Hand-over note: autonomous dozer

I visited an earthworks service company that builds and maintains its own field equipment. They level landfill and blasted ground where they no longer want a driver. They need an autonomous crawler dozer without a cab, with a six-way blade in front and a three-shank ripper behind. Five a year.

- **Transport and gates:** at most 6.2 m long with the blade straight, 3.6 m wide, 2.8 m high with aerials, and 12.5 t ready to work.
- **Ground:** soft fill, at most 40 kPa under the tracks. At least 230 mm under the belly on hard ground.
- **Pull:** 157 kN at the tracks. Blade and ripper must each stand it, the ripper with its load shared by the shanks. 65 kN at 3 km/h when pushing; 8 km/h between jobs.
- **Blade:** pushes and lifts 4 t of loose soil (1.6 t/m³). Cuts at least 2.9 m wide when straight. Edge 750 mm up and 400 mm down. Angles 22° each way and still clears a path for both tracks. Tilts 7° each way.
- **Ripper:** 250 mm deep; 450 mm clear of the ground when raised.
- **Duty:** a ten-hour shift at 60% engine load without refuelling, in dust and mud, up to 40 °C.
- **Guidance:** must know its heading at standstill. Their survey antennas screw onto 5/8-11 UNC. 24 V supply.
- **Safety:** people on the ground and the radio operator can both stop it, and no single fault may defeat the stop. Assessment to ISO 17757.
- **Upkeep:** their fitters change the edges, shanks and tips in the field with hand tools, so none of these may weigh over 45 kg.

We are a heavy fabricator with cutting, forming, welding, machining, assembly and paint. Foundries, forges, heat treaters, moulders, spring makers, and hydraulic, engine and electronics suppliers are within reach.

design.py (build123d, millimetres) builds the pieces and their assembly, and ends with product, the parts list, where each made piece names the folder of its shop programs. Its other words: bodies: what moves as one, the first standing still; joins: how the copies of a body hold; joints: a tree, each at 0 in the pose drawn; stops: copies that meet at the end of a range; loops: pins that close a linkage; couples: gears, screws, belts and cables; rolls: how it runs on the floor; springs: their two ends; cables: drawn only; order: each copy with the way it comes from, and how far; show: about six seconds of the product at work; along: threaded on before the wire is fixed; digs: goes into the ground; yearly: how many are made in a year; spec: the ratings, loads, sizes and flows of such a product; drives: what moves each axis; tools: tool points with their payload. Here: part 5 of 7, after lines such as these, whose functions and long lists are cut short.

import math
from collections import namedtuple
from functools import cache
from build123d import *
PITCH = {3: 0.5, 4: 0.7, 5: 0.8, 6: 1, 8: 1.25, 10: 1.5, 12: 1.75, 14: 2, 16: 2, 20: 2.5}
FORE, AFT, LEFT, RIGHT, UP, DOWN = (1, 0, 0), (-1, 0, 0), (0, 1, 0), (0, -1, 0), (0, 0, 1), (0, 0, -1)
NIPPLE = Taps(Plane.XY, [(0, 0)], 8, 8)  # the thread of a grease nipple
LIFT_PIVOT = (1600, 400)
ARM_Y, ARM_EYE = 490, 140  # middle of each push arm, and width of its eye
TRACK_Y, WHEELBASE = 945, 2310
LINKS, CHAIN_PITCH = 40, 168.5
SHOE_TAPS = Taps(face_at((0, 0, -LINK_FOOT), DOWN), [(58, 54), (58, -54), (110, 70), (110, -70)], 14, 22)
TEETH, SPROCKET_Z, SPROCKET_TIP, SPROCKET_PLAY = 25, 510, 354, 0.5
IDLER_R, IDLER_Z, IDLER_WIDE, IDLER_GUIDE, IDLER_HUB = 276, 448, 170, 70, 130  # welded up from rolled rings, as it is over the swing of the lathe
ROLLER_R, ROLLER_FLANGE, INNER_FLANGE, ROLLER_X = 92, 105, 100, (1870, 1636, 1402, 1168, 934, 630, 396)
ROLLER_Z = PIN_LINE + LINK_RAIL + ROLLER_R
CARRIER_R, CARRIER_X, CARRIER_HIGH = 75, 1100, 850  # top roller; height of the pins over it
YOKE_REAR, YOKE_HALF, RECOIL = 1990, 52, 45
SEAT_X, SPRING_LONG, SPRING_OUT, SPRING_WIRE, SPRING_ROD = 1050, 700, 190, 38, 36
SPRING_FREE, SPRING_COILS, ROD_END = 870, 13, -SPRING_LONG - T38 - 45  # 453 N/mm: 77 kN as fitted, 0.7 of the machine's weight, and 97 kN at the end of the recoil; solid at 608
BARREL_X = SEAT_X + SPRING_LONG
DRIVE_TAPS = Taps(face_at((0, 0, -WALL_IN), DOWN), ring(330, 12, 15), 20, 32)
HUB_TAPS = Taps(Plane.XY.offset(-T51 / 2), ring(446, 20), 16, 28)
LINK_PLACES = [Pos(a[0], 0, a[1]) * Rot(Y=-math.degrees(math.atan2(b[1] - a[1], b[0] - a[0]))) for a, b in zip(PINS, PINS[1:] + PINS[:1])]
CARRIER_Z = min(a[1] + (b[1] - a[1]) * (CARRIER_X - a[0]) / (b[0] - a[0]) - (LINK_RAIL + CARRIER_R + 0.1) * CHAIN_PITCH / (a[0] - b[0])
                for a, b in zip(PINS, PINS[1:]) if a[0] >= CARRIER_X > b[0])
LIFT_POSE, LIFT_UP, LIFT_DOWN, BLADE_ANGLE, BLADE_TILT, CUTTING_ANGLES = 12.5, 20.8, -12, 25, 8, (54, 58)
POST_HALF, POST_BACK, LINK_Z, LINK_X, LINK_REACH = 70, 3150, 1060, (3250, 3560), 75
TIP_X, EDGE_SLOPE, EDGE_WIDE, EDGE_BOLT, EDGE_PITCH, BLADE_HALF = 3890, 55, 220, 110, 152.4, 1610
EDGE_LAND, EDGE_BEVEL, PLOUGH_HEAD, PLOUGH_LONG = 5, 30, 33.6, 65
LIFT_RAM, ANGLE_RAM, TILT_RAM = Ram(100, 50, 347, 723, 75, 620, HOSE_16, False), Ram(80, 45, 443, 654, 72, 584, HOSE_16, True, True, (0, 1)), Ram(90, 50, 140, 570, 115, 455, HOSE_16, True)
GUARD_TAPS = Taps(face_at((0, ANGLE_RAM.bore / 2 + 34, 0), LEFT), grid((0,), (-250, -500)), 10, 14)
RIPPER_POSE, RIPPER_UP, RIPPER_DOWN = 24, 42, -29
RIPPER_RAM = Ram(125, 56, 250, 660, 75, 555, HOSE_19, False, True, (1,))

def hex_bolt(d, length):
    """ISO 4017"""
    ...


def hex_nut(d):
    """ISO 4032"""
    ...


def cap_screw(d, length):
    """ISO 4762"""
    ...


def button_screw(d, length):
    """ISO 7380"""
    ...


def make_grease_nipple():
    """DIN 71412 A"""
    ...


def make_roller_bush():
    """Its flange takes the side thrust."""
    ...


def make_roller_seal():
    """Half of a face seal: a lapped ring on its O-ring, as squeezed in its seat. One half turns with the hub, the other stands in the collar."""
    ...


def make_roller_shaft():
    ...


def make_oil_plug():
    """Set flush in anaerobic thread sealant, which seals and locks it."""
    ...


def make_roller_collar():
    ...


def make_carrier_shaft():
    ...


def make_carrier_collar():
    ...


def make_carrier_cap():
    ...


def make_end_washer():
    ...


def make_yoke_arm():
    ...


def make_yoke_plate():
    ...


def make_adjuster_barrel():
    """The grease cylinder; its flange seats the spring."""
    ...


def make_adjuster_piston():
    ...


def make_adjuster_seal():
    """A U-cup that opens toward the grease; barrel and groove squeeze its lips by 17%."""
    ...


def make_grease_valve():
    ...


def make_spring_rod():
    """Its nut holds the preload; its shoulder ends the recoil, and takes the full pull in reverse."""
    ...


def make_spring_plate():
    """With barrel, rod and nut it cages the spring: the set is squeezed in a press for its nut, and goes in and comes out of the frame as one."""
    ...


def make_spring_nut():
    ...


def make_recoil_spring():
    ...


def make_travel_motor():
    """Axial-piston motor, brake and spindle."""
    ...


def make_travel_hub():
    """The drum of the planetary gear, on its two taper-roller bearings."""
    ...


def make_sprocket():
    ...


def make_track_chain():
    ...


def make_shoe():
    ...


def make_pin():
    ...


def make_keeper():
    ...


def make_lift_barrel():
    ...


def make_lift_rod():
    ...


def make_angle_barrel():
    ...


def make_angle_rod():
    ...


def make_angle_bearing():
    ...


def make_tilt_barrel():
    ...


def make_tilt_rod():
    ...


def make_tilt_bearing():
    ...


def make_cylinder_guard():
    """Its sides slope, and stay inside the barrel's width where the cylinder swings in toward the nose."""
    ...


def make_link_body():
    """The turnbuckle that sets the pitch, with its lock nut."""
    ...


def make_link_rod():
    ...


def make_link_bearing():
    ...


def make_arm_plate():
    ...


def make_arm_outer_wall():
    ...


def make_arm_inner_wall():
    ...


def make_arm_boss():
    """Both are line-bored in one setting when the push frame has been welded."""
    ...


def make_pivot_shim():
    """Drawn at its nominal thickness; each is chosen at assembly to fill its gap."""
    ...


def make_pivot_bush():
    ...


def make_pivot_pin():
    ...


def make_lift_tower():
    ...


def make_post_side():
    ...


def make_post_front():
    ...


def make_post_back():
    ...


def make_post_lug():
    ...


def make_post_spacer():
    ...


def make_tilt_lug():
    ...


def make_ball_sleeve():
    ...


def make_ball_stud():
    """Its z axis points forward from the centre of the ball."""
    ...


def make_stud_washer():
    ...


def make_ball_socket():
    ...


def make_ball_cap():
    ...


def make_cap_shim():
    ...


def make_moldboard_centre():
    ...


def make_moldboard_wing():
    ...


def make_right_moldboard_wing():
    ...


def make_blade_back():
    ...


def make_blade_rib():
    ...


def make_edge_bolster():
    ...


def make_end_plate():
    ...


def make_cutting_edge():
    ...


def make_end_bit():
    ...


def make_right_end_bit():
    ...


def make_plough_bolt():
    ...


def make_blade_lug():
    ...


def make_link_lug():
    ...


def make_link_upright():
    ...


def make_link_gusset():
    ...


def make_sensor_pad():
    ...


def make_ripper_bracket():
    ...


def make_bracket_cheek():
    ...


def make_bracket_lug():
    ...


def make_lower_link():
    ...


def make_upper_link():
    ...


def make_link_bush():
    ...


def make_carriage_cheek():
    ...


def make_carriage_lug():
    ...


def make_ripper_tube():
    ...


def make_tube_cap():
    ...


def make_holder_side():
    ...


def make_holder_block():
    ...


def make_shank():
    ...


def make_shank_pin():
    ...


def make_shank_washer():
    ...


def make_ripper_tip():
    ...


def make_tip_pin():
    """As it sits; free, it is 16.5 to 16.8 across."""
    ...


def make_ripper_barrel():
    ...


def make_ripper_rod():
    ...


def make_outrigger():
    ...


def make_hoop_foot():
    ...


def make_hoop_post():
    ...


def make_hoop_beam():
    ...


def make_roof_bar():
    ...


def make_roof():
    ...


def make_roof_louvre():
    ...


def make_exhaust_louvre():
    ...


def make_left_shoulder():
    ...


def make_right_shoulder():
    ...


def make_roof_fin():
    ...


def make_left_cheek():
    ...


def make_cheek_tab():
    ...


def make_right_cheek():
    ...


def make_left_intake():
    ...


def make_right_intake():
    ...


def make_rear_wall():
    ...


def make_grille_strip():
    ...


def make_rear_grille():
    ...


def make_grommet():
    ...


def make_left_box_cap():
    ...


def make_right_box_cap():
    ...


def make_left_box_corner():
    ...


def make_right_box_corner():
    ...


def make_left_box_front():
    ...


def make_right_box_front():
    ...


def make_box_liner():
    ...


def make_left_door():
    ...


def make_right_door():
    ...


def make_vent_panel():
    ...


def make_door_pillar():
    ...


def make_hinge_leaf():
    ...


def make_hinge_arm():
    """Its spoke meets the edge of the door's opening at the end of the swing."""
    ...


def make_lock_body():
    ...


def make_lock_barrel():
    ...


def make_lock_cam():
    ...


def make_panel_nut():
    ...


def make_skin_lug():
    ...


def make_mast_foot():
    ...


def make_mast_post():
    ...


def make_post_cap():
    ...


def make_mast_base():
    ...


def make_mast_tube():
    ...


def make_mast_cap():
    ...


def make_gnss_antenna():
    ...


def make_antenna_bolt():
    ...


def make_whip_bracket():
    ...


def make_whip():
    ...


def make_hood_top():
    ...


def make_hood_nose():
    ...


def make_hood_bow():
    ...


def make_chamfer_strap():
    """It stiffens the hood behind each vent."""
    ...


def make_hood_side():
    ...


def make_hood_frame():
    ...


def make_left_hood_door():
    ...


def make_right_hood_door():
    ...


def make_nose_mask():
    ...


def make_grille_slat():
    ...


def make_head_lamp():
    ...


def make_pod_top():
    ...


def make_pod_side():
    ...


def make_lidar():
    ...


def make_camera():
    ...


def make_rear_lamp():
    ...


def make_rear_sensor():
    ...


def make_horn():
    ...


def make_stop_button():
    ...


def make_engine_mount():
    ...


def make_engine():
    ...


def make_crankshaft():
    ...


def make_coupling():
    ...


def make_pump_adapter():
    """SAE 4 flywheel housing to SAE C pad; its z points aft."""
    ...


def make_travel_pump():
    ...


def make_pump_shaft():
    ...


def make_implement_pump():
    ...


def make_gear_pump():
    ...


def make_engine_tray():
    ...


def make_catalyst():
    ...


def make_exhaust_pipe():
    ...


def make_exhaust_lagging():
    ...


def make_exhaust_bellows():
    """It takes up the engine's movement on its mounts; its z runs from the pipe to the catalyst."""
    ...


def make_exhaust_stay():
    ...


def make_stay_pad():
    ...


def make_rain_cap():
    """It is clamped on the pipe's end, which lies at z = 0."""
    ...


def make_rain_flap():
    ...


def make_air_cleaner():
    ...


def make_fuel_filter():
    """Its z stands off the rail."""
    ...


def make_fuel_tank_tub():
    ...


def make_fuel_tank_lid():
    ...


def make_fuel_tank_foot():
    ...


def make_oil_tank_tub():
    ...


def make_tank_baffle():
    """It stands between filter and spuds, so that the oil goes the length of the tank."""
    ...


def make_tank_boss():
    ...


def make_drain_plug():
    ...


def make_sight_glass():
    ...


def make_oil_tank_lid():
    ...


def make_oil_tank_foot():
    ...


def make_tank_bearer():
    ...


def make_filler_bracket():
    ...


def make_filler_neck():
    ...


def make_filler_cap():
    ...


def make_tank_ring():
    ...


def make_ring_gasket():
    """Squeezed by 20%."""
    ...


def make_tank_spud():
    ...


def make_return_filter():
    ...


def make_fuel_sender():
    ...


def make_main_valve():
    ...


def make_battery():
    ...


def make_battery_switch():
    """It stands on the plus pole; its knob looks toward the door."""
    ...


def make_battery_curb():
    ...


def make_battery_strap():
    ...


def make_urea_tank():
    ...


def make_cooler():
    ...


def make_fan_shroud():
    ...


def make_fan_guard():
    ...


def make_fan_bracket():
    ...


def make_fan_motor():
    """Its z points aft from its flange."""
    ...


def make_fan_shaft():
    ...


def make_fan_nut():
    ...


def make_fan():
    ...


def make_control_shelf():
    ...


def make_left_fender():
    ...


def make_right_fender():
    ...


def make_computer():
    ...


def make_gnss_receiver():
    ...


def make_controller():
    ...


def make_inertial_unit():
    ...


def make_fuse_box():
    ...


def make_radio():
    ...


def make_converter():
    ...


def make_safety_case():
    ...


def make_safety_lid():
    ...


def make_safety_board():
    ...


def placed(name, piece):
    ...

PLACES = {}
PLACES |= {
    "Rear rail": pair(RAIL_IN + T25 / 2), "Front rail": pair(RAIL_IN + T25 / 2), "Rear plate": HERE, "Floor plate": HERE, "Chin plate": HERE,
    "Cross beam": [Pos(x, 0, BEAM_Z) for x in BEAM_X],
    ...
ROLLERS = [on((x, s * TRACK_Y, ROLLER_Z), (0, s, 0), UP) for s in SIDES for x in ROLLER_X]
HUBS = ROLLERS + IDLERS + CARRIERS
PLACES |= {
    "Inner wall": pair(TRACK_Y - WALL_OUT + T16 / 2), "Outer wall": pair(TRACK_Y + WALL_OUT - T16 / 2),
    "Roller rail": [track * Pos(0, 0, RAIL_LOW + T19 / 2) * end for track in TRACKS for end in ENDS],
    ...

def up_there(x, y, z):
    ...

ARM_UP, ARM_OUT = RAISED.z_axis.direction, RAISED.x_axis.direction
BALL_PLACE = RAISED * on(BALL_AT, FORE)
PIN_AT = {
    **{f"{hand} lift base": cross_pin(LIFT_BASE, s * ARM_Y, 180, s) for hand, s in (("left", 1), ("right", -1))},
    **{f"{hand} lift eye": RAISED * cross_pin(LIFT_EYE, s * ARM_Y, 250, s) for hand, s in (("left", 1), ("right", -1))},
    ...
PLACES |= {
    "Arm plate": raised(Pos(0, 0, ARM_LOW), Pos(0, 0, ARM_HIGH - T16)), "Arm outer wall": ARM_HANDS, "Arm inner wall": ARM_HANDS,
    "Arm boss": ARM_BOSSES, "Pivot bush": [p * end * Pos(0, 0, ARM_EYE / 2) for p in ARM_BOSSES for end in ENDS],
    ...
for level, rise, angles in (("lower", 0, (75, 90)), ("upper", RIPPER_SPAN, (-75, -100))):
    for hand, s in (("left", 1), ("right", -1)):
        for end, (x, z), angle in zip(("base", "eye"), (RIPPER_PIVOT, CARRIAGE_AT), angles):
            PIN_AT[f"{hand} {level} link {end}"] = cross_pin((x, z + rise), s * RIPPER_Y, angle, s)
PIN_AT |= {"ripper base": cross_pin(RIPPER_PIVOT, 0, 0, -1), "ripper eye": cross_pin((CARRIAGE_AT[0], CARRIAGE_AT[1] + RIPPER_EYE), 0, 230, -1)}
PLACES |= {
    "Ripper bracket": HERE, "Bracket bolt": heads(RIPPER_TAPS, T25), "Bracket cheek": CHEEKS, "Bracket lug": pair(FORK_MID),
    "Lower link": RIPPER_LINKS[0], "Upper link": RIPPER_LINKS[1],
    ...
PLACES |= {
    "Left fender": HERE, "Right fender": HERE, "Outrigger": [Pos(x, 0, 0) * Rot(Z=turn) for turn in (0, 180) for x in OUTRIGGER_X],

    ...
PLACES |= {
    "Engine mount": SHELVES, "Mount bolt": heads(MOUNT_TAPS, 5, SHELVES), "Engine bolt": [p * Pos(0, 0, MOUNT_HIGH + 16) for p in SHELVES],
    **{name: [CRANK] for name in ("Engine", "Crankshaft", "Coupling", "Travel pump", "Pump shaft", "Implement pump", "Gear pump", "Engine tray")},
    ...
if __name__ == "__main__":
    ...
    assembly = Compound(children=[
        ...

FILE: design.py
        *placed("Roller bush", make_roller_bush()),  # Roller bush
        *placed("Roller seal", make_roller_seal()),  # Roller seal
        *placed("Roller shaft", make_roller_shaft()),  # Roller shaft
        *placed("Oil plug", make_oil_plug()),  # Oil plug
        *placed("Roller collar", make_roller_collar()),  # Roller collar
        *placed("Roller bolt", hex_bolt(16, 70)),  # Roller bolt
        *placed("Carrier shaft", make_carrier_shaft()),  # Carrier shaft
        *placed("Carrier collar", make_carrier_collar()),  # Carrier collar
        *placed("Carrier cap", make_carrier_cap()),  # Carrier cap
        *placed("End washer", make_end_washer()),  # End washer
        *placed("End bolt", hex_bolt(16, 30)),  # End bolt
        *placed("Yoke arm", make_yoke_arm()),  # Yoke arm
        *placed("Yoke plate", make_yoke_plate()),  # Yoke plate
        *placed("Yoke bolt", hex_bolt(16, 60)),  # Yoke bolt
        *placed("Piston bolt", hex_bolt(16, 60)),  # Piston bolt
        *placed("Adjuster barrel", make_adjuster_barrel()),  # Adjuster barrel
        *placed("Adjuster piston", make_adjuster_piston()),  # Adjuster piston
        *placed("Adjuster seal", make_adjuster_seal()),  # Adjuster seal
        *placed("Grease valve", make_grease_valve()),  # Grease valve
        *placed("Spring rod", make_spring_rod()),  # Spring rod
        *placed("Recoil spring", make_recoil_spring()),  # Recoil spring
        *placed("Spring nut", make_spring_nut()),  # Spring nut
        *placed("Spring plate", make_spring_plate()),  # Spring plate
        *placed("Spring plate bolt", hex_bolt(12, 65)),  # Spring plate bolt
        *placed("Travel motor", make_travel_motor()),  # Travel motor
        *placed("Drive bolt", hex_bolt(20, 60)),  # Drive bolt
        *placed("Travel hub", make_travel_hub()),  # Travel hub
        *placed("Sprocket", make_sprocket()),  # Sprocket
        *placed("Sprocket bolt", hex_bolt(16, 75)),  # Sprocket bolt
        *placed("Track chain", make_track_chain()),  # Track chain
        *placed("Shoe", make_shoe()),  # Shoe
        *placed("Shoe bolt", hex_bolt(14, 35)),  # Shoe bolt
        *placed("Arm plate", make_arm_plate()),  # Arm plate
        *placed("Arm outer wall", make_arm_outer_wall()),  # Arm outer wall
        *placed("Arm inner wall", make_arm_inner_wall()),  # Arm inner wall
        *placed("Arm boss", make_arm_boss()),  # Arm boss
        *placed("Pivot bush", make_pivot_bush()),  # Pivot bush
        *placed("Pivot shim", make_pivot_shim()),  # Pivot shim
        *placed("Pivot pin", make_pivot_pin()),  # Pivot pin
        *placed("Pivot bolt", hex_bolt(10, 25)),  # Pivot bolt
        *placed("Lift tower", make_lift_tower()),  # Lift tower
        *placed("Post side", make_post_side()),  # Post side
        *placed("Post front", make_post_front()),  # Post front
        *placed("Post back", make_post_back()),  # Post back
        *placed("Post lug", make_post_lug()),  # Post lug
        *placed("Post spacer", make_post_spacer()),  # Post spacer
        *placed("Tilt lug", make_tilt_lug()),  # Tilt lug
        *placed("Ball sleeve", make_ball_sleeve()),  # Ball sleeve
        *placed("Ball stud", make_ball_stud()),  # Ball stud
        *placed("Stud washer", make_stud_washer()),  # Stud washer
        *placed("Stud bolt", hex_bolt(20, 45)),  # Stud bolt
        *placed("Ball socket", make_ball_socket()),  # Ball socket
        *placed("Ball cap", make_ball_cap()),  # Ball cap
        *placed("Cap shim", make_cap_shim()),  # Cap shim
        *placed("Cap bolt", hex_bolt(16, 60)),  # Cap bolt
        *placed("Moldboard centre", make_moldboard_centre()),  # Moldboard centre
        *placed("Moldboard wing", make_moldboard_wing()),  # Moldboard wing
        *placed("Right moldboard wing", make_right_moldboard_wing()),  # Right moldboard wing
        *placed("Blade back", make_blade_back()),  # Blade back
        *placed("Blade rib", make_blade_rib()),  # Blade rib
        *placed("Edge bolster", make_edge_bolster()),  # Edge bolster
        *placed("End plate", make_end_plate()),  # End plate
        *placed("Cutting edge", make_cutting_edge()),  # Cutting edge
        *placed("End bit", make_end_bit()),  # End bit
        *placed("Right end bit", make_right_end_bit()),  # Right end bit
        *placed("Plough bolt", make_plough_bolt()),  # Plough bolt
        *placed("Plough nut", hex_nut(16)),  # Plough nut
        *placed("Blade lug", make_blade_lug()),  # Blade lug
        *placed("Link lug", make_link_lug()),  # Link lug
        *placed("Link upright", make_link_upright()),  # Link upright
        *placed("Link gusset", make_link_gusset()),  # Link gusset
        *placed("Sensor pad", make_sensor_pad()),  # Sensor pad
        *placed("Lift barrel", make_lift_barrel()),  # Lift barrel
        *placed("Lift rod", make_lift_rod()),  # Lift rod
        *placed("Angle barrel", make_angle_barrel()),  # Angle barrel
        *placed("Angle rod", make_angle_rod()),  # Angle rod
        *placed("Angle bearing", make_angle_bearing()),  # Angle bearing
        *placed("Cylinder guard", make_cylinder_guard()),  # Cylinder guard
        *placed("Guard bolt", hex_bolt(10, 16)),  # Guard bolt
        *placed("Tilt barrel", make_tilt_barrel()),  # Tilt barrel
        *placed("Tilt rod", make_tilt_rod()),  # Tilt rod
        *placed("Tilt bearing", make_tilt_bearing()),  # Tilt bearing
        *placed("Link body", make_link_body()),  # Link body
        *placed("Link rod", make_link_rod()),  # Link rod
        *placed("Link bearing", make_link_bearing()),  # Link bearing
        *placed("Ripper bracket", make_ripper_bracket()),  # Ripper bracket
        *placed("Bracket bolt", hex_bolt(20, 50)),  # Bracket bolt
        *placed("Bracket cheek", make_bracket_cheek()),  # Bracket cheek
        *placed("Bracket lug", make_bracket_lug()),  # Bracket lug
        *placed("Lower link", make_lower_link()),  # Lower link
        *placed("Upper link", make_upper_link()),  # Upper link
        *placed("Link bush", make_link_bush()),  # Link bush
        *placed("Carriage cheek", make_carriage_cheek()),  # Carriage cheek
        *placed("Carriage lug", make_carriage_lug()),  # Carriage lug
        *placed("Ripper tube", make_ripper_tube()),  # Ripper tube
        *placed("Tube cap", make_tube_cap()),  # Tube cap
        *placed("Holder side", make_holder_side()),  # Holder side
        *placed("Holder block", make_holder_block()),  # Holder block
        *placed("Shank", make_shank()),  # Shank
        *placed("Shank pin", make_shank_pin()),  # Shank pin
        *placed("Shank washer", make_shank_washer()),  # Shank washer
        *placed("Shank bolt", hex_bolt(12, 25)),  # Shank bolt
        *placed("Ripper tip", make_ripper_tip()),  # Ripper tip
        *placed("Tip pin", make_tip_pin()),  # Tip pin
        *placed("Ripper barrel", make_ripper_barrel()),  # Ripper barrel
        *placed("Ripper rod", make_ripper_rod()),  # Ripper rod
        *placed("Grease nipple", make_grease_nipple()),  # Grease nipple
        *placed("Pin", make_pin()),  # Pin
        *placed("Keeper", make_keeper()),  # Keeper
        *placed("Keeper bolt", hex_bolt(10, 20)),  # Keeper bolt
        *placed("Left fender", make_left_fender()),  # Left fender
        *placed("Right fender", make_right_fender()),  # Right fender
        *placed("Outrigger", make_outrigger()),  # Outrigger
        *placed("Fender bolt", hex_bolt(12, 30)),  # Fender bolt
        *placed("Hoop foot", make_hoop_foot()),  # Hoop foot
        *placed("Hoop post", make_hoop_post()),  # Hoop post
        *placed("Hoop beam", make_hoop_beam()),  # Hoop beam
        *placed("Roof bar", make_roof_bar()),  # Roof bar
        *placed("Hoop bolt", hex_bolt(10, 20)),  # Hoop bolt
        *placed("Roof", make_roof()),  # Roof
        *placed("Roof louvre", make_roof_louvre()),  # Roof louvre
        *placed("Exhaust louvre", make_exhaust_louvre()),  # Exhaust louvre
        *placed("Roof screw", button_screw(8, 12)),  # Roof screw
        *placed("Roof fin", make_roof_fin()),  # Roof fin
        *placed("Left shoulder", make_left_shoulder()),  # Left shoulder
        *placed("Right shoulder", make_right_shoulder()),  # Right shoulder
        *placed("Left cheek", make_left_cheek()),  # Left cheek
        *placed("Right cheek", make_right_cheek()),  # Right cheek
        *placed("Left intake", make_left_intake()),  # Left intake
        *placed("Right intake", make_right_intake()),  # Right intake
        *placed("Left box cap", make_left_box_cap()),  # Left box cap
        *placed("Right box cap", make_right_box_cap()),  # Right box cap
        *placed("Left box corner", make_left_box_corner()),  # Left box corner
        *placed("Right box corner", make_right_box_corner()),  # Right box corner
        *placed("Left box front", make_left_box_front()),  # Left box front
        *placed("Right box front", make_right_box_front()),  # Right box front
        *placed("Left door", make_left_door()),  # Left door
        *placed("Right door", make_right_door()),  # Right door
        *placed("Rear wall", make_rear_wall()),  # Rear wall
        *placed("Grille strip", make_grille_strip()),  # Grille strip
        *placed("Rear grille", make_rear_grille()),  # Rear grille
        *placed("Grille bolt", hex_bolt(8, 16)),  # Grille bolt
        *placed("Grommet", make_grommet()),  # Grommet
        *placed("Box liner", make_box_liner()),  # Box liner
        *placed("Vent panel", make_vent_panel()),  # Vent panel
        *placed("Vent screw", button_screw(6, 10)),  # Vent screw
        *placed("Cheek tab", make_cheek_tab()),  # Cheek tab
        *placed("Cheek screw", button_screw(8, 12)),  # Cheek screw
        *placed("Cheek bolt", hex_bolt(10, 25)),  # Cheek bolt
        *placed("Door pillar", make_door_pillar()),  # Door pillar
        *placed("Hinge leaf", make_hinge_leaf()),  # Hinge leaf
        *placed("Hinge arm", make_hinge_arm()),  # Hinge arm

        *placed("Lock body", make_lock_body()),  # Lock body
        *placed("Lock barrel", make_lock_barrel()),  # Lock barrel
        *placed("Lock cam", make_lock_cam()),  # Lock cam
        *placed("Cam screw", button_screw(6, 8)),  # Cam screw
        *placed("Stop button", make_stop_button()),  # Stop button
        *placed("Panel nut", make_panel_nut()),  # Panel nut
        *placed("Skin lug", make_skin_lug()),  # Skin lug
        *placed("Skin bolt", hex_bolt(10, 25)),  # Skin bolt
        *placed("Mast foot", make_mast_foot()),  # Mast foot
        *placed("Mast post", make_mast_post()),  # Mast post
        *placed("Post cap", make_post_cap()),  # Post cap
        *placed("Mast base", make_mast_base()),  # Mast base
        *placed("Mast bolt", cap_screw(8, 20)),  # Mast bolt
        *placed("Mast tube", make_mast_tube()),  # Mast tube
        *placed("Mast cap", make_mast_cap()),  # Mast cap
        *placed("GNSS antenna", make_gnss_antenna()),  # GNSS antenna
        *placed("Antenna bolt", make_antenna_bolt()),  # Antenna bolt
        *placed("Whip bracket", make_whip_bracket()),  # Whip bracket
        *placed("Whip", make_whip()),  # Whip
        *placed("Whip nut", hex_nut(12)),  # Whip nut
        *placed("Hood top", make_hood_top()),  # Hood top
        *placed("Hood nose", make_hood_nose()),  # Hood nose
        *placed("Hood bow", make_hood_bow()),  # Hood bow
        *placed("Hood side", make_hood_side()),  # Hood side
        *placed("Hood frame", make_hood_frame()),  # Hood frame
        *placed("Left hood door", make_left_hood_door()),  # Left hood door
        *placed("Right hood door", make_right_hood_door()),  # Right hood door
        *placed("Hood screw", button_screw(8, 12)),  # Hood screw
        *placed("Bow screw", button_screw(8, 12)),  # Bow screw
        *placed("Chamfer strap", make_chamfer_strap()),  # Chamfer strap
        *placed("Chamfer screw", button_screw(8, 12)),  # Chamfer screw
        *placed("Hood bolt", hex_bolt(10, 16)),  # Hood bolt
        *placed("Nose mask", make_nose_mask()),  # Nose mask
        *placed("Grille slat", make_grille_slat()),  # Grille slat
        *placed("Pod top", make_pod_top()),  # Pod top
        *placed("Pod side", make_pod_side()),  # Pod side
        *placed("Lidar", make_lidar()),  # Lidar
        *placed("Camera", make_camera()),  # Camera
        *placed("Head lamp", make_head_lamp()),  # Head lamp
        *placed("Rear lamp", make_rear_lamp()),  # Rear lamp
        *placed("Rear sensor", make_rear_sensor()),  # Rear sensor
        *placed("Horn", make_horn()),  # Horn
        *placed("Sensor screw", button_screw(6, 10)),  # Sensor screw
        *placed("Engine mount", make_engine_mount()),  # Engine mount
        *placed("Mount bolt", hex_bolt(12, 20)),  # Mount bolt
        *placed("Engine bolt", hex_bolt(16, 40)),  # Engine bolt
        *placed("Engine", make_engine()),  # Engine
        *placed("Crankshaft", make_crankshaft()),  # Crankshaft
        *placed("Coupling", make_coupling()),  # Coupling
        *placed("Travel pump", make_travel_pump()),  # Travel pump
        *placed("Pump shaft", make_pump_shaft()),  # Pump shaft
        *placed("Implement pump", make_implement_pump()),  # Implement pump
        *placed("Gear pump", make_gear_pump()),  # Gear pump
        *placed("Engine tray", make_engine_tray()),  # Engine tray
        *placed("Coupling bolt", hex_bolt(10, 25)),  # Coupling bolt
        *placed("Pump adapter", make_pump_adapter()),  # Pump adapter
        *placed("Adapter bolt", hex_bolt(10, 40)),  # Adapter bolt
        *placed("Pump bolt", hex_bolt(16, 45)),  # Pump bolt
        *placed("Implement pump bolt", hex_bolt(12, 30)),  # Implement pump bolt
        *placed("Gear pump bolt", hex_bolt(10, 25)),  # Gear pump bolt
        *placed("Tray bolt", hex_bolt(12, 20)),  # Tray bolt
        *placed("Catalyst", make_catalyst()),  # Catalyst
        *placed("Exhaust pipe", make_exhaust_pipe()),  # Exhaust pipe
        *placed("Exhaust bellows", make_exhaust_bellows()),  # Exhaust bellows
        *placed("Exhaust lagging", make_exhaust_lagging()),  # Exhaust lagging
        *placed("Exhaust stay", make_exhaust_stay()),  # Exhaust stay
        *placed("Stay pad", make_stay_pad()),  # Stay pad
        *placed("Stay bolt", hex_bolt(8, 16)),  # Stay bolt
        *placed("Rain cap", make_rain_cap()),  # Rain cap
        *placed("Rain flap", make_rain_flap()),  # Rain flap
        *placed("Air cleaner", make_air_cleaner()),  # Air cleaner
        *placed("Saddle bolt", hex_bolt(8, 16)),  # Saddle bolt
        *placed("Fuel filter", make_fuel_filter()),  # Fuel filter
        *placed("Filter bolt", hex_bolt(10, 20)),  # Filter bolt
        *placed("Tank bearer", make_tank_bearer()),  # Tank bearer
        *placed("Fuel tank tub", make_fuel_tank_tub()),  # Fuel tank tub
        *placed("Fuel tank lid", make_fuel_tank_lid()),  # Fuel tank lid
        *placed("Oil tank tub", make_oil_tank_tub()),  # Oil tank tub
        *placed("Oil tank lid", make_oil_tank_lid()),  # Oil tank lid
        *placed("Fuel tank foot", make_fuel_tank_foot()),  # Fuel tank foot
        *placed("Oil tank foot", make_oil_tank_foot()),  # Oil tank foot
        *placed("Tank bolt", hex_bolt(10, 20)),  # Tank bolt
        *placed("Filler neck", make_filler_neck()),  # Filler neck
        *placed("Filler cap", make_filler_cap()),  # Filler cap
        *placed("Tank ring", make_tank_ring()),  # Tank ring
        *placed("Fuel sender", make_fuel_sender()),  # Fuel sender
        *placed("Return filter", make_return_filter()),  # Return filter
        *placed("Ring screw", hex_bolt(8, 20)),  # Ring screw
        *placed("Ring gasket", make_ring_gasket()),  # Ring gasket
        *placed("Tank spud", make_tank_spud()),  # Tank spud
        *placed("Tank baffle", make_tank_baffle()),  # Tank baffle
        *placed("Tank boss", make_tank_boss()),  # Tank boss
        *placed("Drain plug", make_drain_plug()),  # Drain plug
        *placed("Sight glass", make_sight_glass()),  # Sight glass
        *placed("Filler bracket", make_filler_bracket()),  # Filler bracket
        *placed("Battery switch", make_battery_switch()),  # Battery switch
        *placed("Main valve", make_main_valve()),  # Main valve
        *placed("Valve bolt", hex_bolt(10, 20)),  # Valve bolt
        *placed("Battery", make_battery()),  # Battery
        *placed("Battery curb", make_battery_curb()),  # Battery curb
        *placed("Battery strap", make_battery_strap()),  # Battery strap
        *placed("Strap bolt", hex_bolt(10, 20)),  # Strap bolt
        *placed("Urea tank", make_urea_tank()),  # Urea tank
        *placed("Urea tank bolt", hex_bolt(10, 20)),  # Urea tank bolt
        *placed("Cooler", make_cooler()),  # Cooler
        *placed("Deck bolt", hex_bolt(12, 35)),  # Deck bolt
        *placed("Fan shroud", make_fan_shroud()),  # Fan shroud
        *placed("Shroud bolt", hex_bolt(8, 16)),  # Shroud bolt
        *placed("Fan guard", make_fan_guard()),  # Fan guard
        *placed("Fan bracket", make_fan_bracket()),  # Fan bracket
        *placed("Fan motor", make_fan_motor()),  # Fan motor
        *placed("Fan shaft", make_fan_shaft()),  # Fan shaft
        *placed("Fan", make_fan()),  # Fan
        *placed("Fan nut", make_fan_nut()),  # Fan nut
        *placed("Fan motor bolt", hex_bolt(10, 20)),  # Fan motor bolt
        *placed("Control shelf", make_control_shelf()),  # Control shelf
        *placed("Computer", make_computer()),  # Computer
        *placed("GNSS receiver", make_gnss_receiver()),  # GNSS receiver
        *placed("Controller", make_controller()),  # Controller
        *placed("Safety case", make_safety_case()),  # Safety case
        *placed("Inertial unit", make_inertial_unit()),  # Inertial unit
        *placed("Fuse box", make_fuse_box()),  # Fuse box
        *placed("Radio", make_radio()),  # Radio
        *placed("Converter", make_converter()),  # Converter
        *placed("Unit screw", cap_screw(6, 12)),  # Unit screw
        *placed("Safety lid", make_safety_lid()),  # Safety lid
        *placed("Lid screw", cap_screw(4, 12)),  # Lid screw
        *placed("Safety board", make_safety_board()),  # Safety board
        *placed("Board screw", cap_screw(3, 6)),  # Board screw
    ])


# ---------------------------------------------------------------- The product

S355, WEAR, CRMO, SHEET = "structural steel S355", "wear steel 450 HB", "alloy steel 42CrMo4", "steel DC01"
CHARCOAL, SLATE, WHITE, BLACK, WORN = "#2f3134 paint", "#3f434a paint", "#e6e8ea paint", "#17181b paint", "#7b756b paint"


def made(material, finish, **more):
    return {"material": material, "finish": finish, **more}


def threads(*patterns):
    return [{"male": False, "d": t.d, "pitch": PITCH[t.d], "from": list(t.face.from_local_coords((x, y, 0))), "to": list(t.face.from_local_coords((x, y, -t.depth)))}
            for t in patterns for x, y in t.points]


def bought(name, finish, material, kg, *patterns):
    return {"bought": name, "finish": finish, "material": material, "grams": round(kg * 1000), **({"threads": threads(*patterns)} if patterns else {})}


def male(d, pitch, z0, z1):
    return {"threads": [{"male": True, "d": d, "pitch": pitch, "from": [0, 0, z0], "to": [0, 0, z1]}]}


def female(d, pitch, z0, z1):
    return {"threads": [{"male": False, "d": d, "pitch": pitch, "from": [0, 0, z0], "to": [0, 0, z1]}]}


def every(*names):
    return [f"{name}-{k + 1}" for name in names for k in range(len(PLACES[name]))]


def share(k, parts, *names):
    """The k-th of so many equal shares of the copies of each piece."""
    return [copy for name in names for n in [len(PLACES[name]) // parts] for copy in every(name)[k * n:(k + 1) * n]]


def place_of(copy):
    name, number = copy.rsplit("-", 1)
    return PLACES[name][int(number) - 1]


def joined(kind, host, others):
    return [[other, host, kind] for other in ([others] if isinstance(others, str) else others)]


def put(copies, way, travel):
    return [{"put": [copies] if isinstance(copies, str) else copies, "from": list(way), "travel": travel}]


def one_by_one(copies, way, travel):
    return [step for copy in copies for step in put(copy, way, travel)]


def axial(copies, travel):
    """Screws, pins and bushes, each along its own axis; those that point the same way share a step."""
    ways = {}
    for copy in copies:
        ways.setdefault(tuple(round(v, 6) + 0 for v in place_of(copy).z_axis.direction), []).append(copy)
    return [step for way, same in ways.items() for step in put(same, way, travel)]


def built(name, first, *steps):
    """A group that is put together on the bench."""
    return [{"group": name, "steps": [{"put": [first] if isinstance(first, str) else first}, *[step for some in steps for step in some]]}]


def hinge(name, fixed, moves, at, axis, **more):
    return {"name": name, "type": "hinge", "on": fixed, "moves": moves, "at": list(at), "axis": list(axis), **more}


HANDS = (("left", 1), ("right", -1))
PIECES, BODIES = {}, {"frame": []}
JOINS, JOINTS, STOPS, LOOPS, COUPLES, SPRINGS, DRIVES, ORDER = [], [], [], [], [], [], [], []

# Main frame: MAG fillet and butt welds, painted as one with the track frames
PIECES |= {name: made(S355, CHARCOAL) for name in ("Rear rail", "Front rail", "Rear plate", "Floor plate", "Chin plate", "Cross beam", "Belly guard", "Pivot boss", "Pivot lug",
                                                   "Belly hatch", "Lift wall", "Lift gusset", "Lift tie", "Lift lug", "Engine shelf", "Shelf gusset")}
PIECES |= {"Belly bolt": {"bought": "ISO4017 M12x35"}, "Hatch bolt": {"bought": "ISO4017 M12x40"}, "Hose grommet": bought("push-in hose grommet for an 80 mm hole", "black rubber", "rubber NBR", 0.04),
           "Arm hose grommet": bought("push-in hose grommet for a 100 mm hole", "black rubber", "rubber NBR", 0.05)}
JOINS += [[grommet, host, "press"] for grommet, host in zip(every("Arm hose grommet", "Hose grommet"), every("Front rail", "Front rail", "Rear plate"))]
ORDER += [{"put": ["Floor plate-1"]}]
for k, (hand, s) in enumerate(HANDS):
    rear, front, out = f"Rear rail-{k + 1}", f"Front rail-{k + 1}", (0, s, 0)
    shelves = [f"Engine shelf-{n}" for n in (k + 1, k + 3)]
    gussets = [f"Shelf gusset-{n}" for n in (k + 1, k + 3)]
    boss = f"Pivot boss-{2 * k + 1}"
    JOINS += joined("weld", rear, [front, "Floor plate-1", "Rear plate-1", "Cross beam-1", "Lift tie-1"])
    JOINS += joined("weld", front, ["Cross beam-2", "Chin plate-1", "Lift tie-1", boss, *shelves, *gussets, *share(k, 2, "Lift wall", "Lift gusset")])
    JOINS += joined("weld", f"Lift wall-{k + 1}", share(k, 2, "Lift lug", "Lift gusset"))
    JOINS += [[shelf, gusset, "weld"] for shelf, gusset in zip(shelves, gussets)]
    JOINS += joined("weld", f"Pivot lug-{k + 1}", ["Cross beam-2", f"Pivot boss-{2 * k + 2}"])
    ORDER += put(rear, out, 100) + put(front, out, 100) + put(boss, out, 100) + put(shelves, UP, 600) + put(gussets, DOWN, 400)
    ORDER += put(f"Lift wall-{k + 1}", out, 100) + put(f"Lift gusset-{k + 1}", out, 250) + put(share(k, 2, "Lift lug"), FORE, 100)
ORDER += put("Rear plate-1", AFT, 100) + put("Chin plate-1", FORE, 300) + put("Lift tie-1", UP, 100) + put(every("Cross beam"), LEFT, 1300)
for k, (hand, s) in enumerate(HANDS):
    ORDER += put(f"Pivot lug-{k + 1}", (0, s, 0), 250) + put(f"Pivot boss-{2 * k + 2}", (0, s, 0), 100)

# Undercarriage
TRAVEL_DRIVE = "hydraulic travel drive: two-speed axial-piston motor 100 and 34 cm3, 42.5 MPa, shift valve 24 V, spring-applied multi-disc brake, speed pickup, planetary gearbox 45:1"
PIECES |= {name: made(S355, CHARCOAL) for name in ("Inner wall", "Outer wall", "Roller rail", "Track roof", "Track end", "Spring seat", "Seat gusset", "Slide bar", "Fork web", "Track deck", "Drive plate", "Motor tube",
                                                   "Carrier bracket", "Front guard", "Centre guard", "Rear guard", "Side cover", "Sprocket guard", "Idler hub", "Idler disc",
                                                   "Rear track roof", "Left drive plate", "Guard rib", "Roller collar", "Carrier collar", "Carrier cap", "End washer", "Yoke arm", "Adjuster barrel", "Spring plate")}
PIECES |= {
    "Single roller": made("steel C45", CHARCOAL), "Double roller": made("steel C45", CHARCOAL), "Top roller": made("steel C45", CHARCOAL),
    "Yoke plate": made(WEAR, CHARCOAL), "Idler tread": made(WEAR, CHARCOAL), "Idler guide": made(WEAR, CHARCOAL), "Roller bush": made("phosphor bronze", "phosphor bronze"),
    "Roller shaft": made(CRMO, "blackened steel"), "Carrier shaft": made(CRMO, "blackened steel"), "Adjuster piston": made(CRMO, "chrome"),
    "Spring rod": made(S355, CHARCOAL) | male(SPRING_ROD, 3, ROD_END, ROD_END + 60),
    "Recoil spring": made("spring steel", BLACK),  # 51CrV4, coiled hot, tempered and shot-peened
    "Sprocket": made(CRMO, CHARCOAL), "Shoe": made(WEAR, WORN), "Front wear bar": made(S355, CHARCOAL), "Centre wear bar": made(S355, CHARCOAL),
    "Roller seal": bought("half of a floating face seal 70 x 90 x 21", "black rubber", "rubber NBR", 0.1),
    "Adjuster seal": bought("U-cup piston seal 60 x 52 x 6, 60 MPa", "black rubber", "rubber NBR", 0.01), "Oil plug": {"bought": "ISO4026 M20x20"},
    "Grease valve": bought("track adjuster grease valve M10", "zinc steel", "steel C45", 0.03) | male(10, 1.5, 0, -10),
    "Spring nut": bought("all-metal lock nut M36 x 3, class 10", "zinc steel", "steel C45", 0.42) | female(SPRING_ROD, 3, 0, 36),
    "Travel motor": bought(TRAVEL_DRIVE, CHARCOAL, "ductile iron", 105, DRIVE_TAPS), "Travel hub": bought(TRAVEL_DRIVE, SLATE, "ductile iron", 125, HUB_TAPS),
    "Track chain": bought(f"sealed and lubricated track chain, {LINKS} links of {CHAIN_PITCH} pitch, with master pin and shoe nuts", "#45433f paint", CRMO, 330,
                          *[SHOE_TAPS._replace(face=Plane(link * Location(SHOE_TAPS.face))) for link in LINK_PLACES]),
    "Cover bolt": {"bought": "ISO4017 M12x18"}, "Roller bolt": {"bought": "ISO4017 M16x70"}, "End bolt": {"bought": "ISO4017 M16x30"}, "Yoke bolt": {"bought": "ISO4017 M16x60"},
    "Piston bolt": {"bought": "ISO4017 M16x60"}, "Drive bolt": {"bought": "ISO4017 M20x60"}, "Sprocket bolt": {"bought": "ISO4017 M16x75"}, "Shoe bolt": {"bought": "ISO4017 M14x35"},
    "Wear bar bolt": {"bought": "ISO4017 M12x35"}, "Spring plate bolt": {"bought": "ISO4017 M12x65"},
}


def standing(n):
    """The seal halves of the n-th hub that stand in its collars, the outer one first."""
    return share(n, len(HUBS), "Roller seal")[2:]


def bushed(n, body, shell, collars):
    """The bushes and seals of the n-th hub: joins them to its shell and its collars, the outer one first, and gives their steps."""
    bushes, seals = share(n, len(HUBS), "Roller bush"), share(n, len(HUBS), "Roller seal")[:2]
    BODIES[body] = BODIES.get(body, []) + [shell, *bushes, *seals]
    JOINS.extend(joined("press", shell, bushes + seals) + [[seal, collar, "press"] for seal, collar in zip(standing(n), collars)])
    return axial(bushes, 90) + axial(seals, 30)


for k, (hand, s) in enumerate(HANDS):
    n, out, inward = k + 1, (0, s, 0), (0, -s, 0)
    inner, outer, drive_plate = f"Inner wall-{n}", f"Outer wall-{n}", every("Left drive plate", "Drive plate")[k]
    ribs = [share(2 * k + e, 4, "Guard rib") for e in (0, 1)][::s]
    rails, bars, gussets = share(k, 2, "Roller rail")[::s], share(k, 2, "Slide bar"), share(k, 2, "Seat gusset")[::s]  # outer first
    bars, webs = (bars[:2], bars[2:])[::s], share(k, 2, "Fork web")[::s]
    guards = [[share(k, 2, name)[::s][e] for name in ("Front guard", "Centre guard", "Rear guard")] for e in (0, 1)]
    for e, wall in enumerate((outer, inner)):
        JOINS += joined("weld", wall, [rails[e], *bars[e], gussets[e], *share(k, 2, "Spring seat", "Track deck", "Track roof", "Rear track roof", "Track end")]) + joined("weld", rails[e], guards[e])
        JOINS += joined("weld", guards[e][1], ribs[e]) + joined("weld", webs[e], [rails[e], bars[e][1]])
    JOINS += joined("weld", f"Track roof-{n}", f"Rear track roof-{n}")
    JOINS += joined("weld", f"Spring seat-{n}", gussets) + joined("weld", inner, ["Cross beam-1", "Cross beam-2", f"Carrier bracket-{n}"])
    JOINS += joined("weld", drive_plate, [f"Motor tube-{n}", f"Track end-{n}", rails[1]]) + joined("weld", f"Rear rail-{n}", f"Motor tube-{n}")
    ORDER += built(f"{hand} track frame", inner, put(rails[1], DOWN, 50), put(bars[1], out, 60), put(webs[1], out, 60), put(f"Spring seat-{n}", out, 60), put(outer, out, 60), put(rails[0], DOWN, 50),
                   put(bars[0], inward, 60), put(webs[0], inward, 60), put(gussets, UP, 100), one_by_one(share(k, 2, "Track deck", "Track roof", "Rear track roof"), UP, 100), put(f"Track end-{n}", AFT, 100), put(drive_plate, UP, 500),
                   put(f"Carrier bracket-{n}", inward, 60), put(guards[0] + guards[1], DOWN, 50), put(ribs[0] + ribs[1], DOWN, 250))
    ORDER += put(f"Motor tube-{n}", out, 100) + put(f"@{hand} track frame", out, 300)
for k, (hand, s) in enumerate(HANDS):
    n, out, inward, y = k + 1, (0, s, 0), (0, -s, 0), s * TRACK_Y
    BODIES[f"{hand} sprocket"] = share(k, 2, "Travel hub", "Sprocket", "Sprocket bolt")
    JOINTS += [hinge(f"{hand} sprocket", "frame", f"{hand} sprocket", (0, y, SPROCKET_Z), LEFT)]
    DRIVES += [{"joint": f"{hand} sprocket", "by": share(k, 2, "Travel motor", "Travel hub"), "rated": 18000, "peak": 26500, "speed": 428, "brake": True}]
    ORDER += put(share(k, 2, "Travel motor", "Travel hub"), out, 600) + axial(share(k, 2, "Drive bolt"), 520) + put(f"Sprocket-{n}", out, 350) + axial(share(k, 2, "Sprocket bolt"), 90)
    idler, yoke, shaft, arms = f"{hand} idler", f"{hand} yoke", f"Roller shaft-{len(ROLLERS) + n}", share(k, 2, "Yoke arm")
    hub, tread, webs = f"Idler hub-{n}", f"Idler tread-{n}", share(k, 2, "Idler disc")
    BODIES[idler] = share(k, 2, "Idler tread", "Idler guide", "Idler disc")
    BODIES[yoke] = [shaft, f"Oil plug-{len(ROLLERS) + n}", *standing(len(ROLLERS) + k), *share(k, 2, "Yoke arm", "Yoke plate", "Yoke bolt", "Piston bolt", "Adjuster barrel", "Adjuster piston", "Adjuster seal", "Grease valve", "Spring rod", "Spring nut")]
    JOINS += joined("weld", hub, webs) + joined("weld", tread, [*webs, f"Idler guide-{n}"]) + joined("press", shaft, arms) + joined("weld", f"Adjuster barrel-{n}", f"Spring rod-{n}")
    JOINTS += [{"name": f"{hand} recoil", "type": "slide", "on": "frame", "moves": yoke, "at": [WHEELBASE, y, IDLER_Z], "axis": list(AFT), "range": [0, RECOIL]},
               hinge(idler, yoke, idler, (WHEELBASE, y, IDLER_Z), LEFT)]
    STOPS += [{"joint": f"{hand} recoil", "at": 0, "between": [f"Spring nut-{n}", f"Spring plate-{n}"]}, {"joint": f"{hand} recoil", "at": RECOIL, "between": [f"Spring rod-{n}", f"Spring plate-{n}"]}]
    SPRINGS += [{"copy": f"Recoil spring-{n}", "from": ["frame", [SEAT_X, y, IDLER_Z]], "to": [yoke, [BARREL_X, y, IDLER_Z]]}]
    COUPLES += [{"follows": idler, "drive": f"{hand} sprocket", "between": [tread, f"Sprocket-{n}"], "belt": f"Track chain-{n}"}]
    ORDER += built(f"{hand} adjuster", f"Adjuster barrel-{n}", put(f"Spring rod-{n}", AFT, 50), axial([f"Grease valve-{n}"], 30), put(f"Recoil spring-{n}", AFT, SPRING_LONG + 100),
                   put(f"Spring plate-{n}", AFT, 100), put(f"Spring nut-{n}", AFT, 50))
    ORDER += put(f"@{hand} adjuster", FORE, 1450) + axial(share(k, 2, "Spring plate bolt"), 70)
    ORDER += built(f"{hand} piston", f"Adjuster piston-{n}", put(f"Adjuster seal-{n}", AFT, 30), put(f"Yoke plate-{n}", FORE, 30), axial([f"Piston bolt-{n}"], 80))
    ORDER += built(idler, hub, axial(webs, 60), put(tread, out, 200), put(f"Idler guide-{n}", out, 200), bushed(len(ROLLERS) + k, idler, hub, arms[::s]), put(shaft, out, 300), axial(standing(len(ROLLERS) + k), 50),
                   put(arms[0], LEFT, 60), put(arms[1], RIGHT, 60), put(f"Oil plug-{len(ROLLERS) + n}", out, 30), put(f"@{hand} piston", AFT, 60), axial(share(k, 2, "Yoke bolt"), 80))
    ORDER += put(f"@{idler}", FORE, 800)
    # Bottom rollers
    for i, x in enumerate(ROLLER_X):
        m, roller = 7 * k + i, f"{hand} roller {i + 1}"
        shell = f"Double roller-{3 * k + i // 2 + 1}" if i % 2 else f"Single roller-{4 * k + i // 2 + 1}"
        shaft, collars = f"Roller shaft-{m + 1}", share(m, len(ROLLERS), "Roller collar")
        JOINS += joined("press", shaft, collars)
        JOINTS += [hinge(roller, "frame", roller, (x, y, ROLLER_Z), LEFT)]
        COUPLES += [{"follows": roller, "drive": f"{hand} sprocket", "between": [shell, f"Sprocket-{n}"], "belt": f"Track chain-{n}"}]
        ORDER += built(roller, shell, bushed(m, roller, shell, collars[::s]), put(shaft, out, 300), axial(standing(m), 50), put(collars[0], LEFT, 60), put(collars[1], RIGHT, 60), put(f"Oil plug-{m + 1}", out, 30))
        ORDER += put(f"@{roller}", DOWN, 300)
    ORDER += axial(share(k, 2, "Roller bolt"), 80)
    # Top roller
    roller, washers, bolts = f"{hand} top roller", share(k, 2, "End washer"), share(k, 2, "End bolt")
    m, collars = len(ROLLERS) + 2 + k, share(k, 2, "Carrier cap", "Carrier collar")
    JOINS += joined("press", f"Carrier shaft-{n}", collars)
    COUPLES += [{"follows": roller, "drive": f"{hand} sprocket", "between": [f"Top roller-{n}", f"Sprocket-{n}"], "belt": f"Track chain-{n}"}]
    JOINTS += [hinge(roller, "frame", roller, (CARRIER_X, y, CARRIER_Z), LEFT)]
    ORDER += built(roller, f"Top roller-{n}", bushed(m, roller, f"Top roller-{n}", collars), put(f"Carrier shaft-{n}", inward, 280), axial(standing(m), 90), axial(collars, 90),
                   axial(washers[:1], 30), axial(bolts[:1], 50))
    ORDER += put(f"@{roller}", out, 400) + axial(washers[1:], 30) + axial(bolts[1:], 50)
    ORDER += put(share(k, 2, "Side cover", "Sprocket guard"), out, 200) + axial(share(k, 2, "Cover bolt"), 40)
    ORDER += put(share(k, 2, "Front wear bar", "Centre wear bar"), DOWN, 70) + axial(share(k, 2, "Wear bar bolt"), 40)

# Push frame and blade
def ram_name(ram):
    return f"double-acting hydraulic cylinder {ram.bore} x {ram.rod} x {ram.stroke}, 26 MPa, cushioned, ports {ram.hose.port}, greased eyes" + ", with spherical bearings" * ram.swivels + ", with built-in position sensor, CAN, 24 V 1 W" * ram.sensed


TOP_LINK = "turnbuckle top link M36 with lock nut and spherical bearings"
WINGS, END_BITS = ("Moldboard wing", "Right moldboard wing"), ("End bit", "Right end bit")
ARM_WELDMENT = ("Arm plate", "Arm outer wall", "Arm inner wall", "Arm boss", "Lift tower", "Post side", "Post front", "Post back", "Post lug", "Post spacer", "Tilt lug", "Ball sleeve")
BLADE_WELDMENT = ("Blade back", "Blade rib", "Edge bolster", "End plate", "Blade lug", "Link lug", "Link upright", "Link gusset", "Sensor pad", "Ball socket")
PIECES |= {name: made(S355, CHARCOAL) for name in (*ARM_WELDMENT, *BLADE_WELDMENT, "Stud washer", "Cylinder guard", "Keeper")}
PIECES |= {
    "Moldboard centre": made(WEAR, "#77736c paint"), "Moldboard wing": made(WEAR, "#77736c paint"), "Cutting edge": made(WEAR, "#a3a5a2 paint"), "End bit": made(WEAR, "#a3a5a2 paint"),
    "Right moldboard wing": made(WEAR, "#77736c paint"), "Right end bit": made(WEAR, "#a3a5a2 paint"), "Pivot shim": made("stainless steel 304", "stainless steel"),
    "Pivot bush": made("phosphor bronze", "phosphor bronze"), "Pivot pin": made(CRMO, "blackened steel"), "Pin": made(CRMO, "blackened steel"),
    "Ball stud": made(CRMO, "blackened steel"), "Ball cap": made("steel C45", CHARCOAL), "Cap shim": made("stainless steel 304", "stainless steel"),
    "Lift barrel": bought(ram_name(LIFT_RAM), CHARCOAL, S355, 27), "Lift rod": bought(ram_name(LIFT_RAM), "chrome", "steel C45", 14.4),
    "Angle barrel": bought(ram_name(ANGLE_RAM), CHARCOAL, S355, 16, GUARD_TAPS), "Angle rod": bought(ram_name(ANGLE_RAM), "chrome", "steel C45", 10),
    "Angle bearing": bought(ram_name(ANGLE_RAM), "steel", "bearing steel 100Cr6", 0.8),
    "Tilt barrel": bought(ram_name(TILT_RAM), CHARCOAL, S355, 17), "Tilt rod": bought(ram_name(TILT_RAM), "chrome", "steel C45", 9),
    "Tilt bearing": bought(ram_name(TILT_RAM), "steel", "bearing steel 100Cr6", 0.8),
    "Link body": bought(TOP_LINK, CHARCOAL, "steel C45", 3.5), "Link rod": bought(TOP_LINK, CHARCOAL, "steel C45", 2.5), "Link bearing": bought(TOP_LINK, "steel", "bearing steel 100Cr6", 0.8),
    "Plough bolt": bought(f"countersunk plough bolt M16 x {PLOUGH_LONG}, class 10.9", "zinc steel", "bolt steel 23MnB4", 0.12) | male(16, 2, -9, -PLOUGH_LONG),
    "Grease nipple": bought("grease nipple DIN 71412 A, M8", "zinc steel", "free-cutting steel 11SMnPb30", 0.006) | male(NIPPLE.d, PITCH[NIPPLE.d], 0, -NIPPLE.depth),
    "Plough nut": {"bought": "ISO4032 M16"}, "Pivot bolt": {"bought": "ISO4017 M10x25"}, "Stud bolt": {"bought": "ISO4017 M20x45"}, "Cap bolt": {"bought": "ISO4017 M16x60"},
    "Guard bolt": {"bought": "ISO4017 M10x16"}, "Keeper bolt": {"bought": "ISO4017 M10x20"},
}


def pin_set(*names):
    return [copy for name in names for copy in share(list(PIN_AT).index(name), len(PIN_AT), "Pin", "Keeper", "Keeper bolt")]


def pinned(name):
    """The steps that put a pin in and lock it."""
    pin, keeper, *bolts = pin_set(name)
    return axial([pin], 145) + put(keeper, PIN_AT[name].x_axis.direction, 8) + axial(bolts, 30)


def at_pin(name):
    return list(PIN_AT[name].position)


def cylinder(name, ram, barrel, rod, base_body, eye_body, riders=()):
    """Bodies, joints and loop of a cylinder between two pins."""
    base, eye = PIN_AT[f"{name} base"], PIN_AT[f"{name} eye"]
    way, out = (eye.position - base.position).normalized(), (eye.position - base.position).length - ram.closed
    BODIES.update({f"{name} barrel": [barrel, *riders], f"{name} rod": [rod]})
    swing = {"type": "ball", "axis": list(way)} if ram.swivels else {"type": "hinge", "axis": list(LEFT)}
    JOINTS.append({"name": f"{name} swing", "on": base_body, "moves": f"{name} barrel", "at": list(base.position), **swing})
    JOINTS.append({"name": f"{name} stroke", "type": "slide", "on": f"{name} barrel", "moves": f"{name} rod", "at": list(base.position + way * ram.end), "axis": list(way), "range": [-out, ram.stroke - out]})
    LOOPS.append({"between": [f"{name} rod", eye_body], "at": list(eye.position), "axis": list(eye.z_axis.direction), **({"type": "ball"} if ram.swivels else {})})


BODIES["push frame"] = [*every(*ARM_WELDMENT, "Pivot bush", "Ball stud", "Stud washer", "Stud bolt"), *every("Grease nipple")[:2], "Angle bearing-1", "Angle bearing-3", "Tilt bearing-1", "Link bearing-1",
                        *pin_set("left lift eye", "right lift eye", "left angle base", "right angle base", "tilt base", "link base")]
BODIES["blade"] = [*every(*BLADE_WELDMENT, "Moldboard centre", *WINGS, "Cutting edge", *END_BITS, "Plough bolt", "Plough nut", "Ball cap", "Cap shim", "Cap bolt"),
                   "Grease nipple-3", "Angle bearing-2", "Angle bearing-4", "Tilt bearing-2", "Link bearing-2", *pin_set("left angle eye", "right angle eye", "tilt eye", "link eye")]
BODIES |= {"link body": ["Link body-1"], "link rod": ["Link rod-1"]}
JOINTS += [hinge("lift", "frame", "push frame", (LIFT_PIVOT[0], ARM_Y, LIFT_PIVOT[1]), RIGHT, range=[LIFT_DOWN - LIFT_POSE, LIFT_UP - LIFT_POSE]),
           {"name": "blade", "type": "ball", "on": "push frame", "moves": "blade", "at": list(BALL_PLACE.position), "axis": list(ARM_UP),
            "range": {"turn": [-BLADE_ANGLE, BLADE_ANGLE], "tilt": [-BLADE_TILT, BLADE_TILT], "lean": [EDGE_SLOPE - angle for angle in CUTTING_ANGLES[::-1]]}},
           {"name": "link swing", "type": "ball", "on": "push frame", "moves": "link body", "at": at_pin("link base"), "axis": list(ARM_OUT)},
           {"name": "pitch", "type": "slide", "on": "link body", "moves": "link rod", "at": list(up_there(LINK_X[0] + 180, 0, LINK_Z)), "axis": list(ARM_OUT), "range": [-15, 38],
            "holds_by": ["Link body-1", "Link rod-1"]}]
LOOPS += [{"between": ["link rod", "blade"], "type": "ball", "at": at_pin("link eye"), "axis": list(ARM_UP)}]
for k, (hand, s) in enumerate(HANDS):
    cylinder(f"{hand} lift", LIFT_RAM, *share(k, 2, "Lift barrel", "Lift rod"), "frame", "push frame")
    cylinder(f"{hand} angle", ANGLE_RAM, *share(k, 2, "Angle barrel", "Angle rod"), "push frame", "blade", share(k, 2, "Cylinder guard", "Guard bolt"))
    JOINS += joined("weld", "Arm plate-1", share(k, 2, "Arm outer wall", "Arm inner wall")) + joined("weld", "Arm plate-2", share(k, 2, "Arm outer wall", "Arm inner wall", "Lift tower", "Post side"))
    JOINS += joined("weld", f"Arm boss-{k + 1}", share(k, 2, "Arm outer wall", "Arm inner wall")) + joined("weld", "Ball sleeve-1", share(k, 2, "Arm outer wall", "Arm inner wall"))
    JOINS += joined("press", f"Arm boss-{k + 1}", share(k, 2, "Pivot bush")) + joined("weld", f"Post side-{k + 1}", ["Post front-1", "Post back-1", "Post lug-1"])
    JOINS += joined("weld", every(*WINGS)[k], ["Moldboard centre-1", *share(k, 2, "End plate", "Blade back", "Edge bolster")]) + joined("weld", "Moldboard centre-1", f"Edge bolster-{k + 1}")
    JOINS += joined("weld", f"Blade back-{k + 1}", ["Moldboard centre-1", "Ball socket-1", "Link upright-1", *share(k, 2, "End plate", "Link gusset", "Blade rib", "Edge bolster"), *share(k, 3, "Blade lug")])
    JOINS += joined("weld", "Link upright-1", share(k, 2, "Link lug", "Link gusset"))
cylinder("tilt", TILT_RAM, "Tilt barrel-1", "Tilt rod-1", "push frame", "blade")
JOINS += joined("weld", "Post spacer-1", every("Post lug")) + joined("weld", "Post front-1", every("Tilt lug"))
JOINS += joined("weld", "Blade back-1", ["Blade back-2", *share(2, 3, "Blade lug")]) + joined("weld", "Blade back-2", "Sensor pad-1")
DRIVES += [{"joint": "lift", "by": ["Lift barrel-1", "Lift rod-1"], "rated": 177000, "peak": 236000, "speed": 10.8},
           *[{"joint": f"{hand} angle stroke", "by": share(k, 2, "Angle barrel", "Angle rod"), "rated": 89000, "peak": 131000, "speed": 200} for k, (hand, s) in enumerate(HANDS)],  # pull and push at 26 MPa
           {"joint": "tilt stroke", "by": ["Tilt barrel-1", "Tilt rod-1"], "rated": 114000, "peak": 165000, "speed": 157}]
ORDER += built("push frame", "Arm plate-1", one_by_one(every("Arm inner wall", "Arm outer wall"), ARM_UP, 200), put("Ball sleeve-1", ARM_OUT, 260), axial(every("Arm boss"), 160),
               put("Arm plate-2", ARM_UP, 50), put(every("Lift tower", "Post side"), ARM_UP, 50), put("Post front-1", ARM_OUT, 60), put("Post back-1", -ARM_OUT, 160), put("Post lug-1", ARM_UP, 50),
               put("Post spacer-1", ARM_UP, 50), put("Post lug-2", ARM_UP, 50), put(every("Tilt lug"), ARM_OUT, 50), axial(every("Pivot bush"), 80),
               axial(every("Grease nipple")[:2], 20), put("Ball stud-1", ARM_OUT, 260), put("Stud washer-1", -ARM_OUT, 30), axial(every("Stud bolt"), 60),
               *[put(share(k, 2, "Angle barrel", "Angle rod", "Angle bearing"), ARM_OUT, 150) + pinned(f"{hand} angle base") for k, (hand, s) in enumerate(HANDS)],
               put(every("Cylinder guard"), ARM_UP, 80), axial(every("Guard bolt"), 30),
               put(every("Tilt barrel", "Tilt rod", "Tilt bearing"), ARM_OUT, 150), pinned("tilt base"), put(every("Link body", "Link rod", "Link bearing"), ARM_OUT, 150), pinned("link base"))

# Ripper
CARRIAGE_WELDMENT = ("Carriage cheek", "Carriage lug", "Ripper tube", "Tube cap", "Holder side", "Holder block")
PIECES |= {name: made(S355, CHARCOAL) for name in (*CARRIAGE_WELDMENT, "Ripper bracket", "Bracket cheek", "Bracket lug", "Lower link", "Upper link", "Shank washer")}
PIECES |= {
    "Link bush": made("phosphor bronze", "phosphor bronze"), "Shank": made(WEAR, CHARCOAL), "Shank pin": made(CRMO, "blackened steel"), "Ripper tip": made(CRMO, "#56544f paint"),
    "Tip pin": bought("heavy spring pin ISO 8752 16 x 65", "blackened steel", "spring steel", 0.07),
    "Ripper barrel": bought(ram_name(RIPPER_RAM), CHARCOAL, S355, 38), "Ripper rod": bought(ram_name(RIPPER_RAM), "chrome", "steel C45", 18),
    "Bracket bolt": {"bought": "ISO4017 M20x50"}, "Shank bolt": {"bought": "ISO4017 M12x25"},
}
BODIES["carriage"] = [*every(*CARRIAGE_WELDMENT, "Shank", "Shank pin", "Shank washer", "Shank bolt", "Ripper tip", "Tip pin"),
                      *pin_set("ripper eye", *[f"{hand} {level} link eye" for hand, s in HANDS for level in ("lower", "upper")])]
LINK_NAMES = [f"{hand} {level} link" for level in ("lower", "upper") for hand, s in HANDS]
LINK_NIPPLES = [every("Grease nipple")[3 + 2 * k:5 + 2 * k] for k in range(len(LINK_NAMES))]
for k, (name, link) in enumerate(zip(LINK_NAMES, every("Lower link", "Upper link"))):
    BODIES[name] = [link, *share(k, 4, "Link bush"), *LINK_NIPPLES[k]]
    JOINS += joined("press", link, share(k, 4, "Link bush"))
    if k == 0:
        JOINTS += [hinge("ripper", "frame", name, at_pin(f"{name} base"), LEFT, range=[RIPPER_DOWN - RIPPER_POSE, RIPPER_UP - RIPPER_POSE]), hinge("carriage", name, "carriage", at_pin(f"{name} eye"), LEFT)]
    else:
        JOINTS += [hinge(name, "frame", name, at_pin(f"{name} base"), LEFT)]
        LOOPS += [{"between": [name, "carriage"], "at": at_pin(f"{name} eye"), "axis": list(LEFT)}]
cylinder("ripper", RIPPER_RAM, "Ripper barrel-1", "Ripper rod-1", "frame", "carriage")
DRIVES += [{"joint": "ripper", "by": ["Ripper barrel-1", "Ripper rod-1"], "rated": 56600, "peak": 70800, "speed": 40}]
JOINS += joined("weld", "Ripper bracket-1", every("Bracket cheek", "Bracket lug")) + joined("weld", "Ripper tube-1", every("Carriage cheek", "Carriage lug", "Tube cap", "Holder side"))
for k in range(3):
    JOINS += [[side, bar, "weld"] for side in share(k, 3, "Holder side") for bar in share(k, 3, "Holder block")] + joined("press", f"Ripper tip-{k + 1}", f"Tip pin-{k + 1}")

# Body: TIG-welded corner seams, ground flush
DOOR_HINGE, DOOR_LOCK = "concealed weld-on door hinge with hold-open detent", "quarter-turn door lock M22 with key and detent"
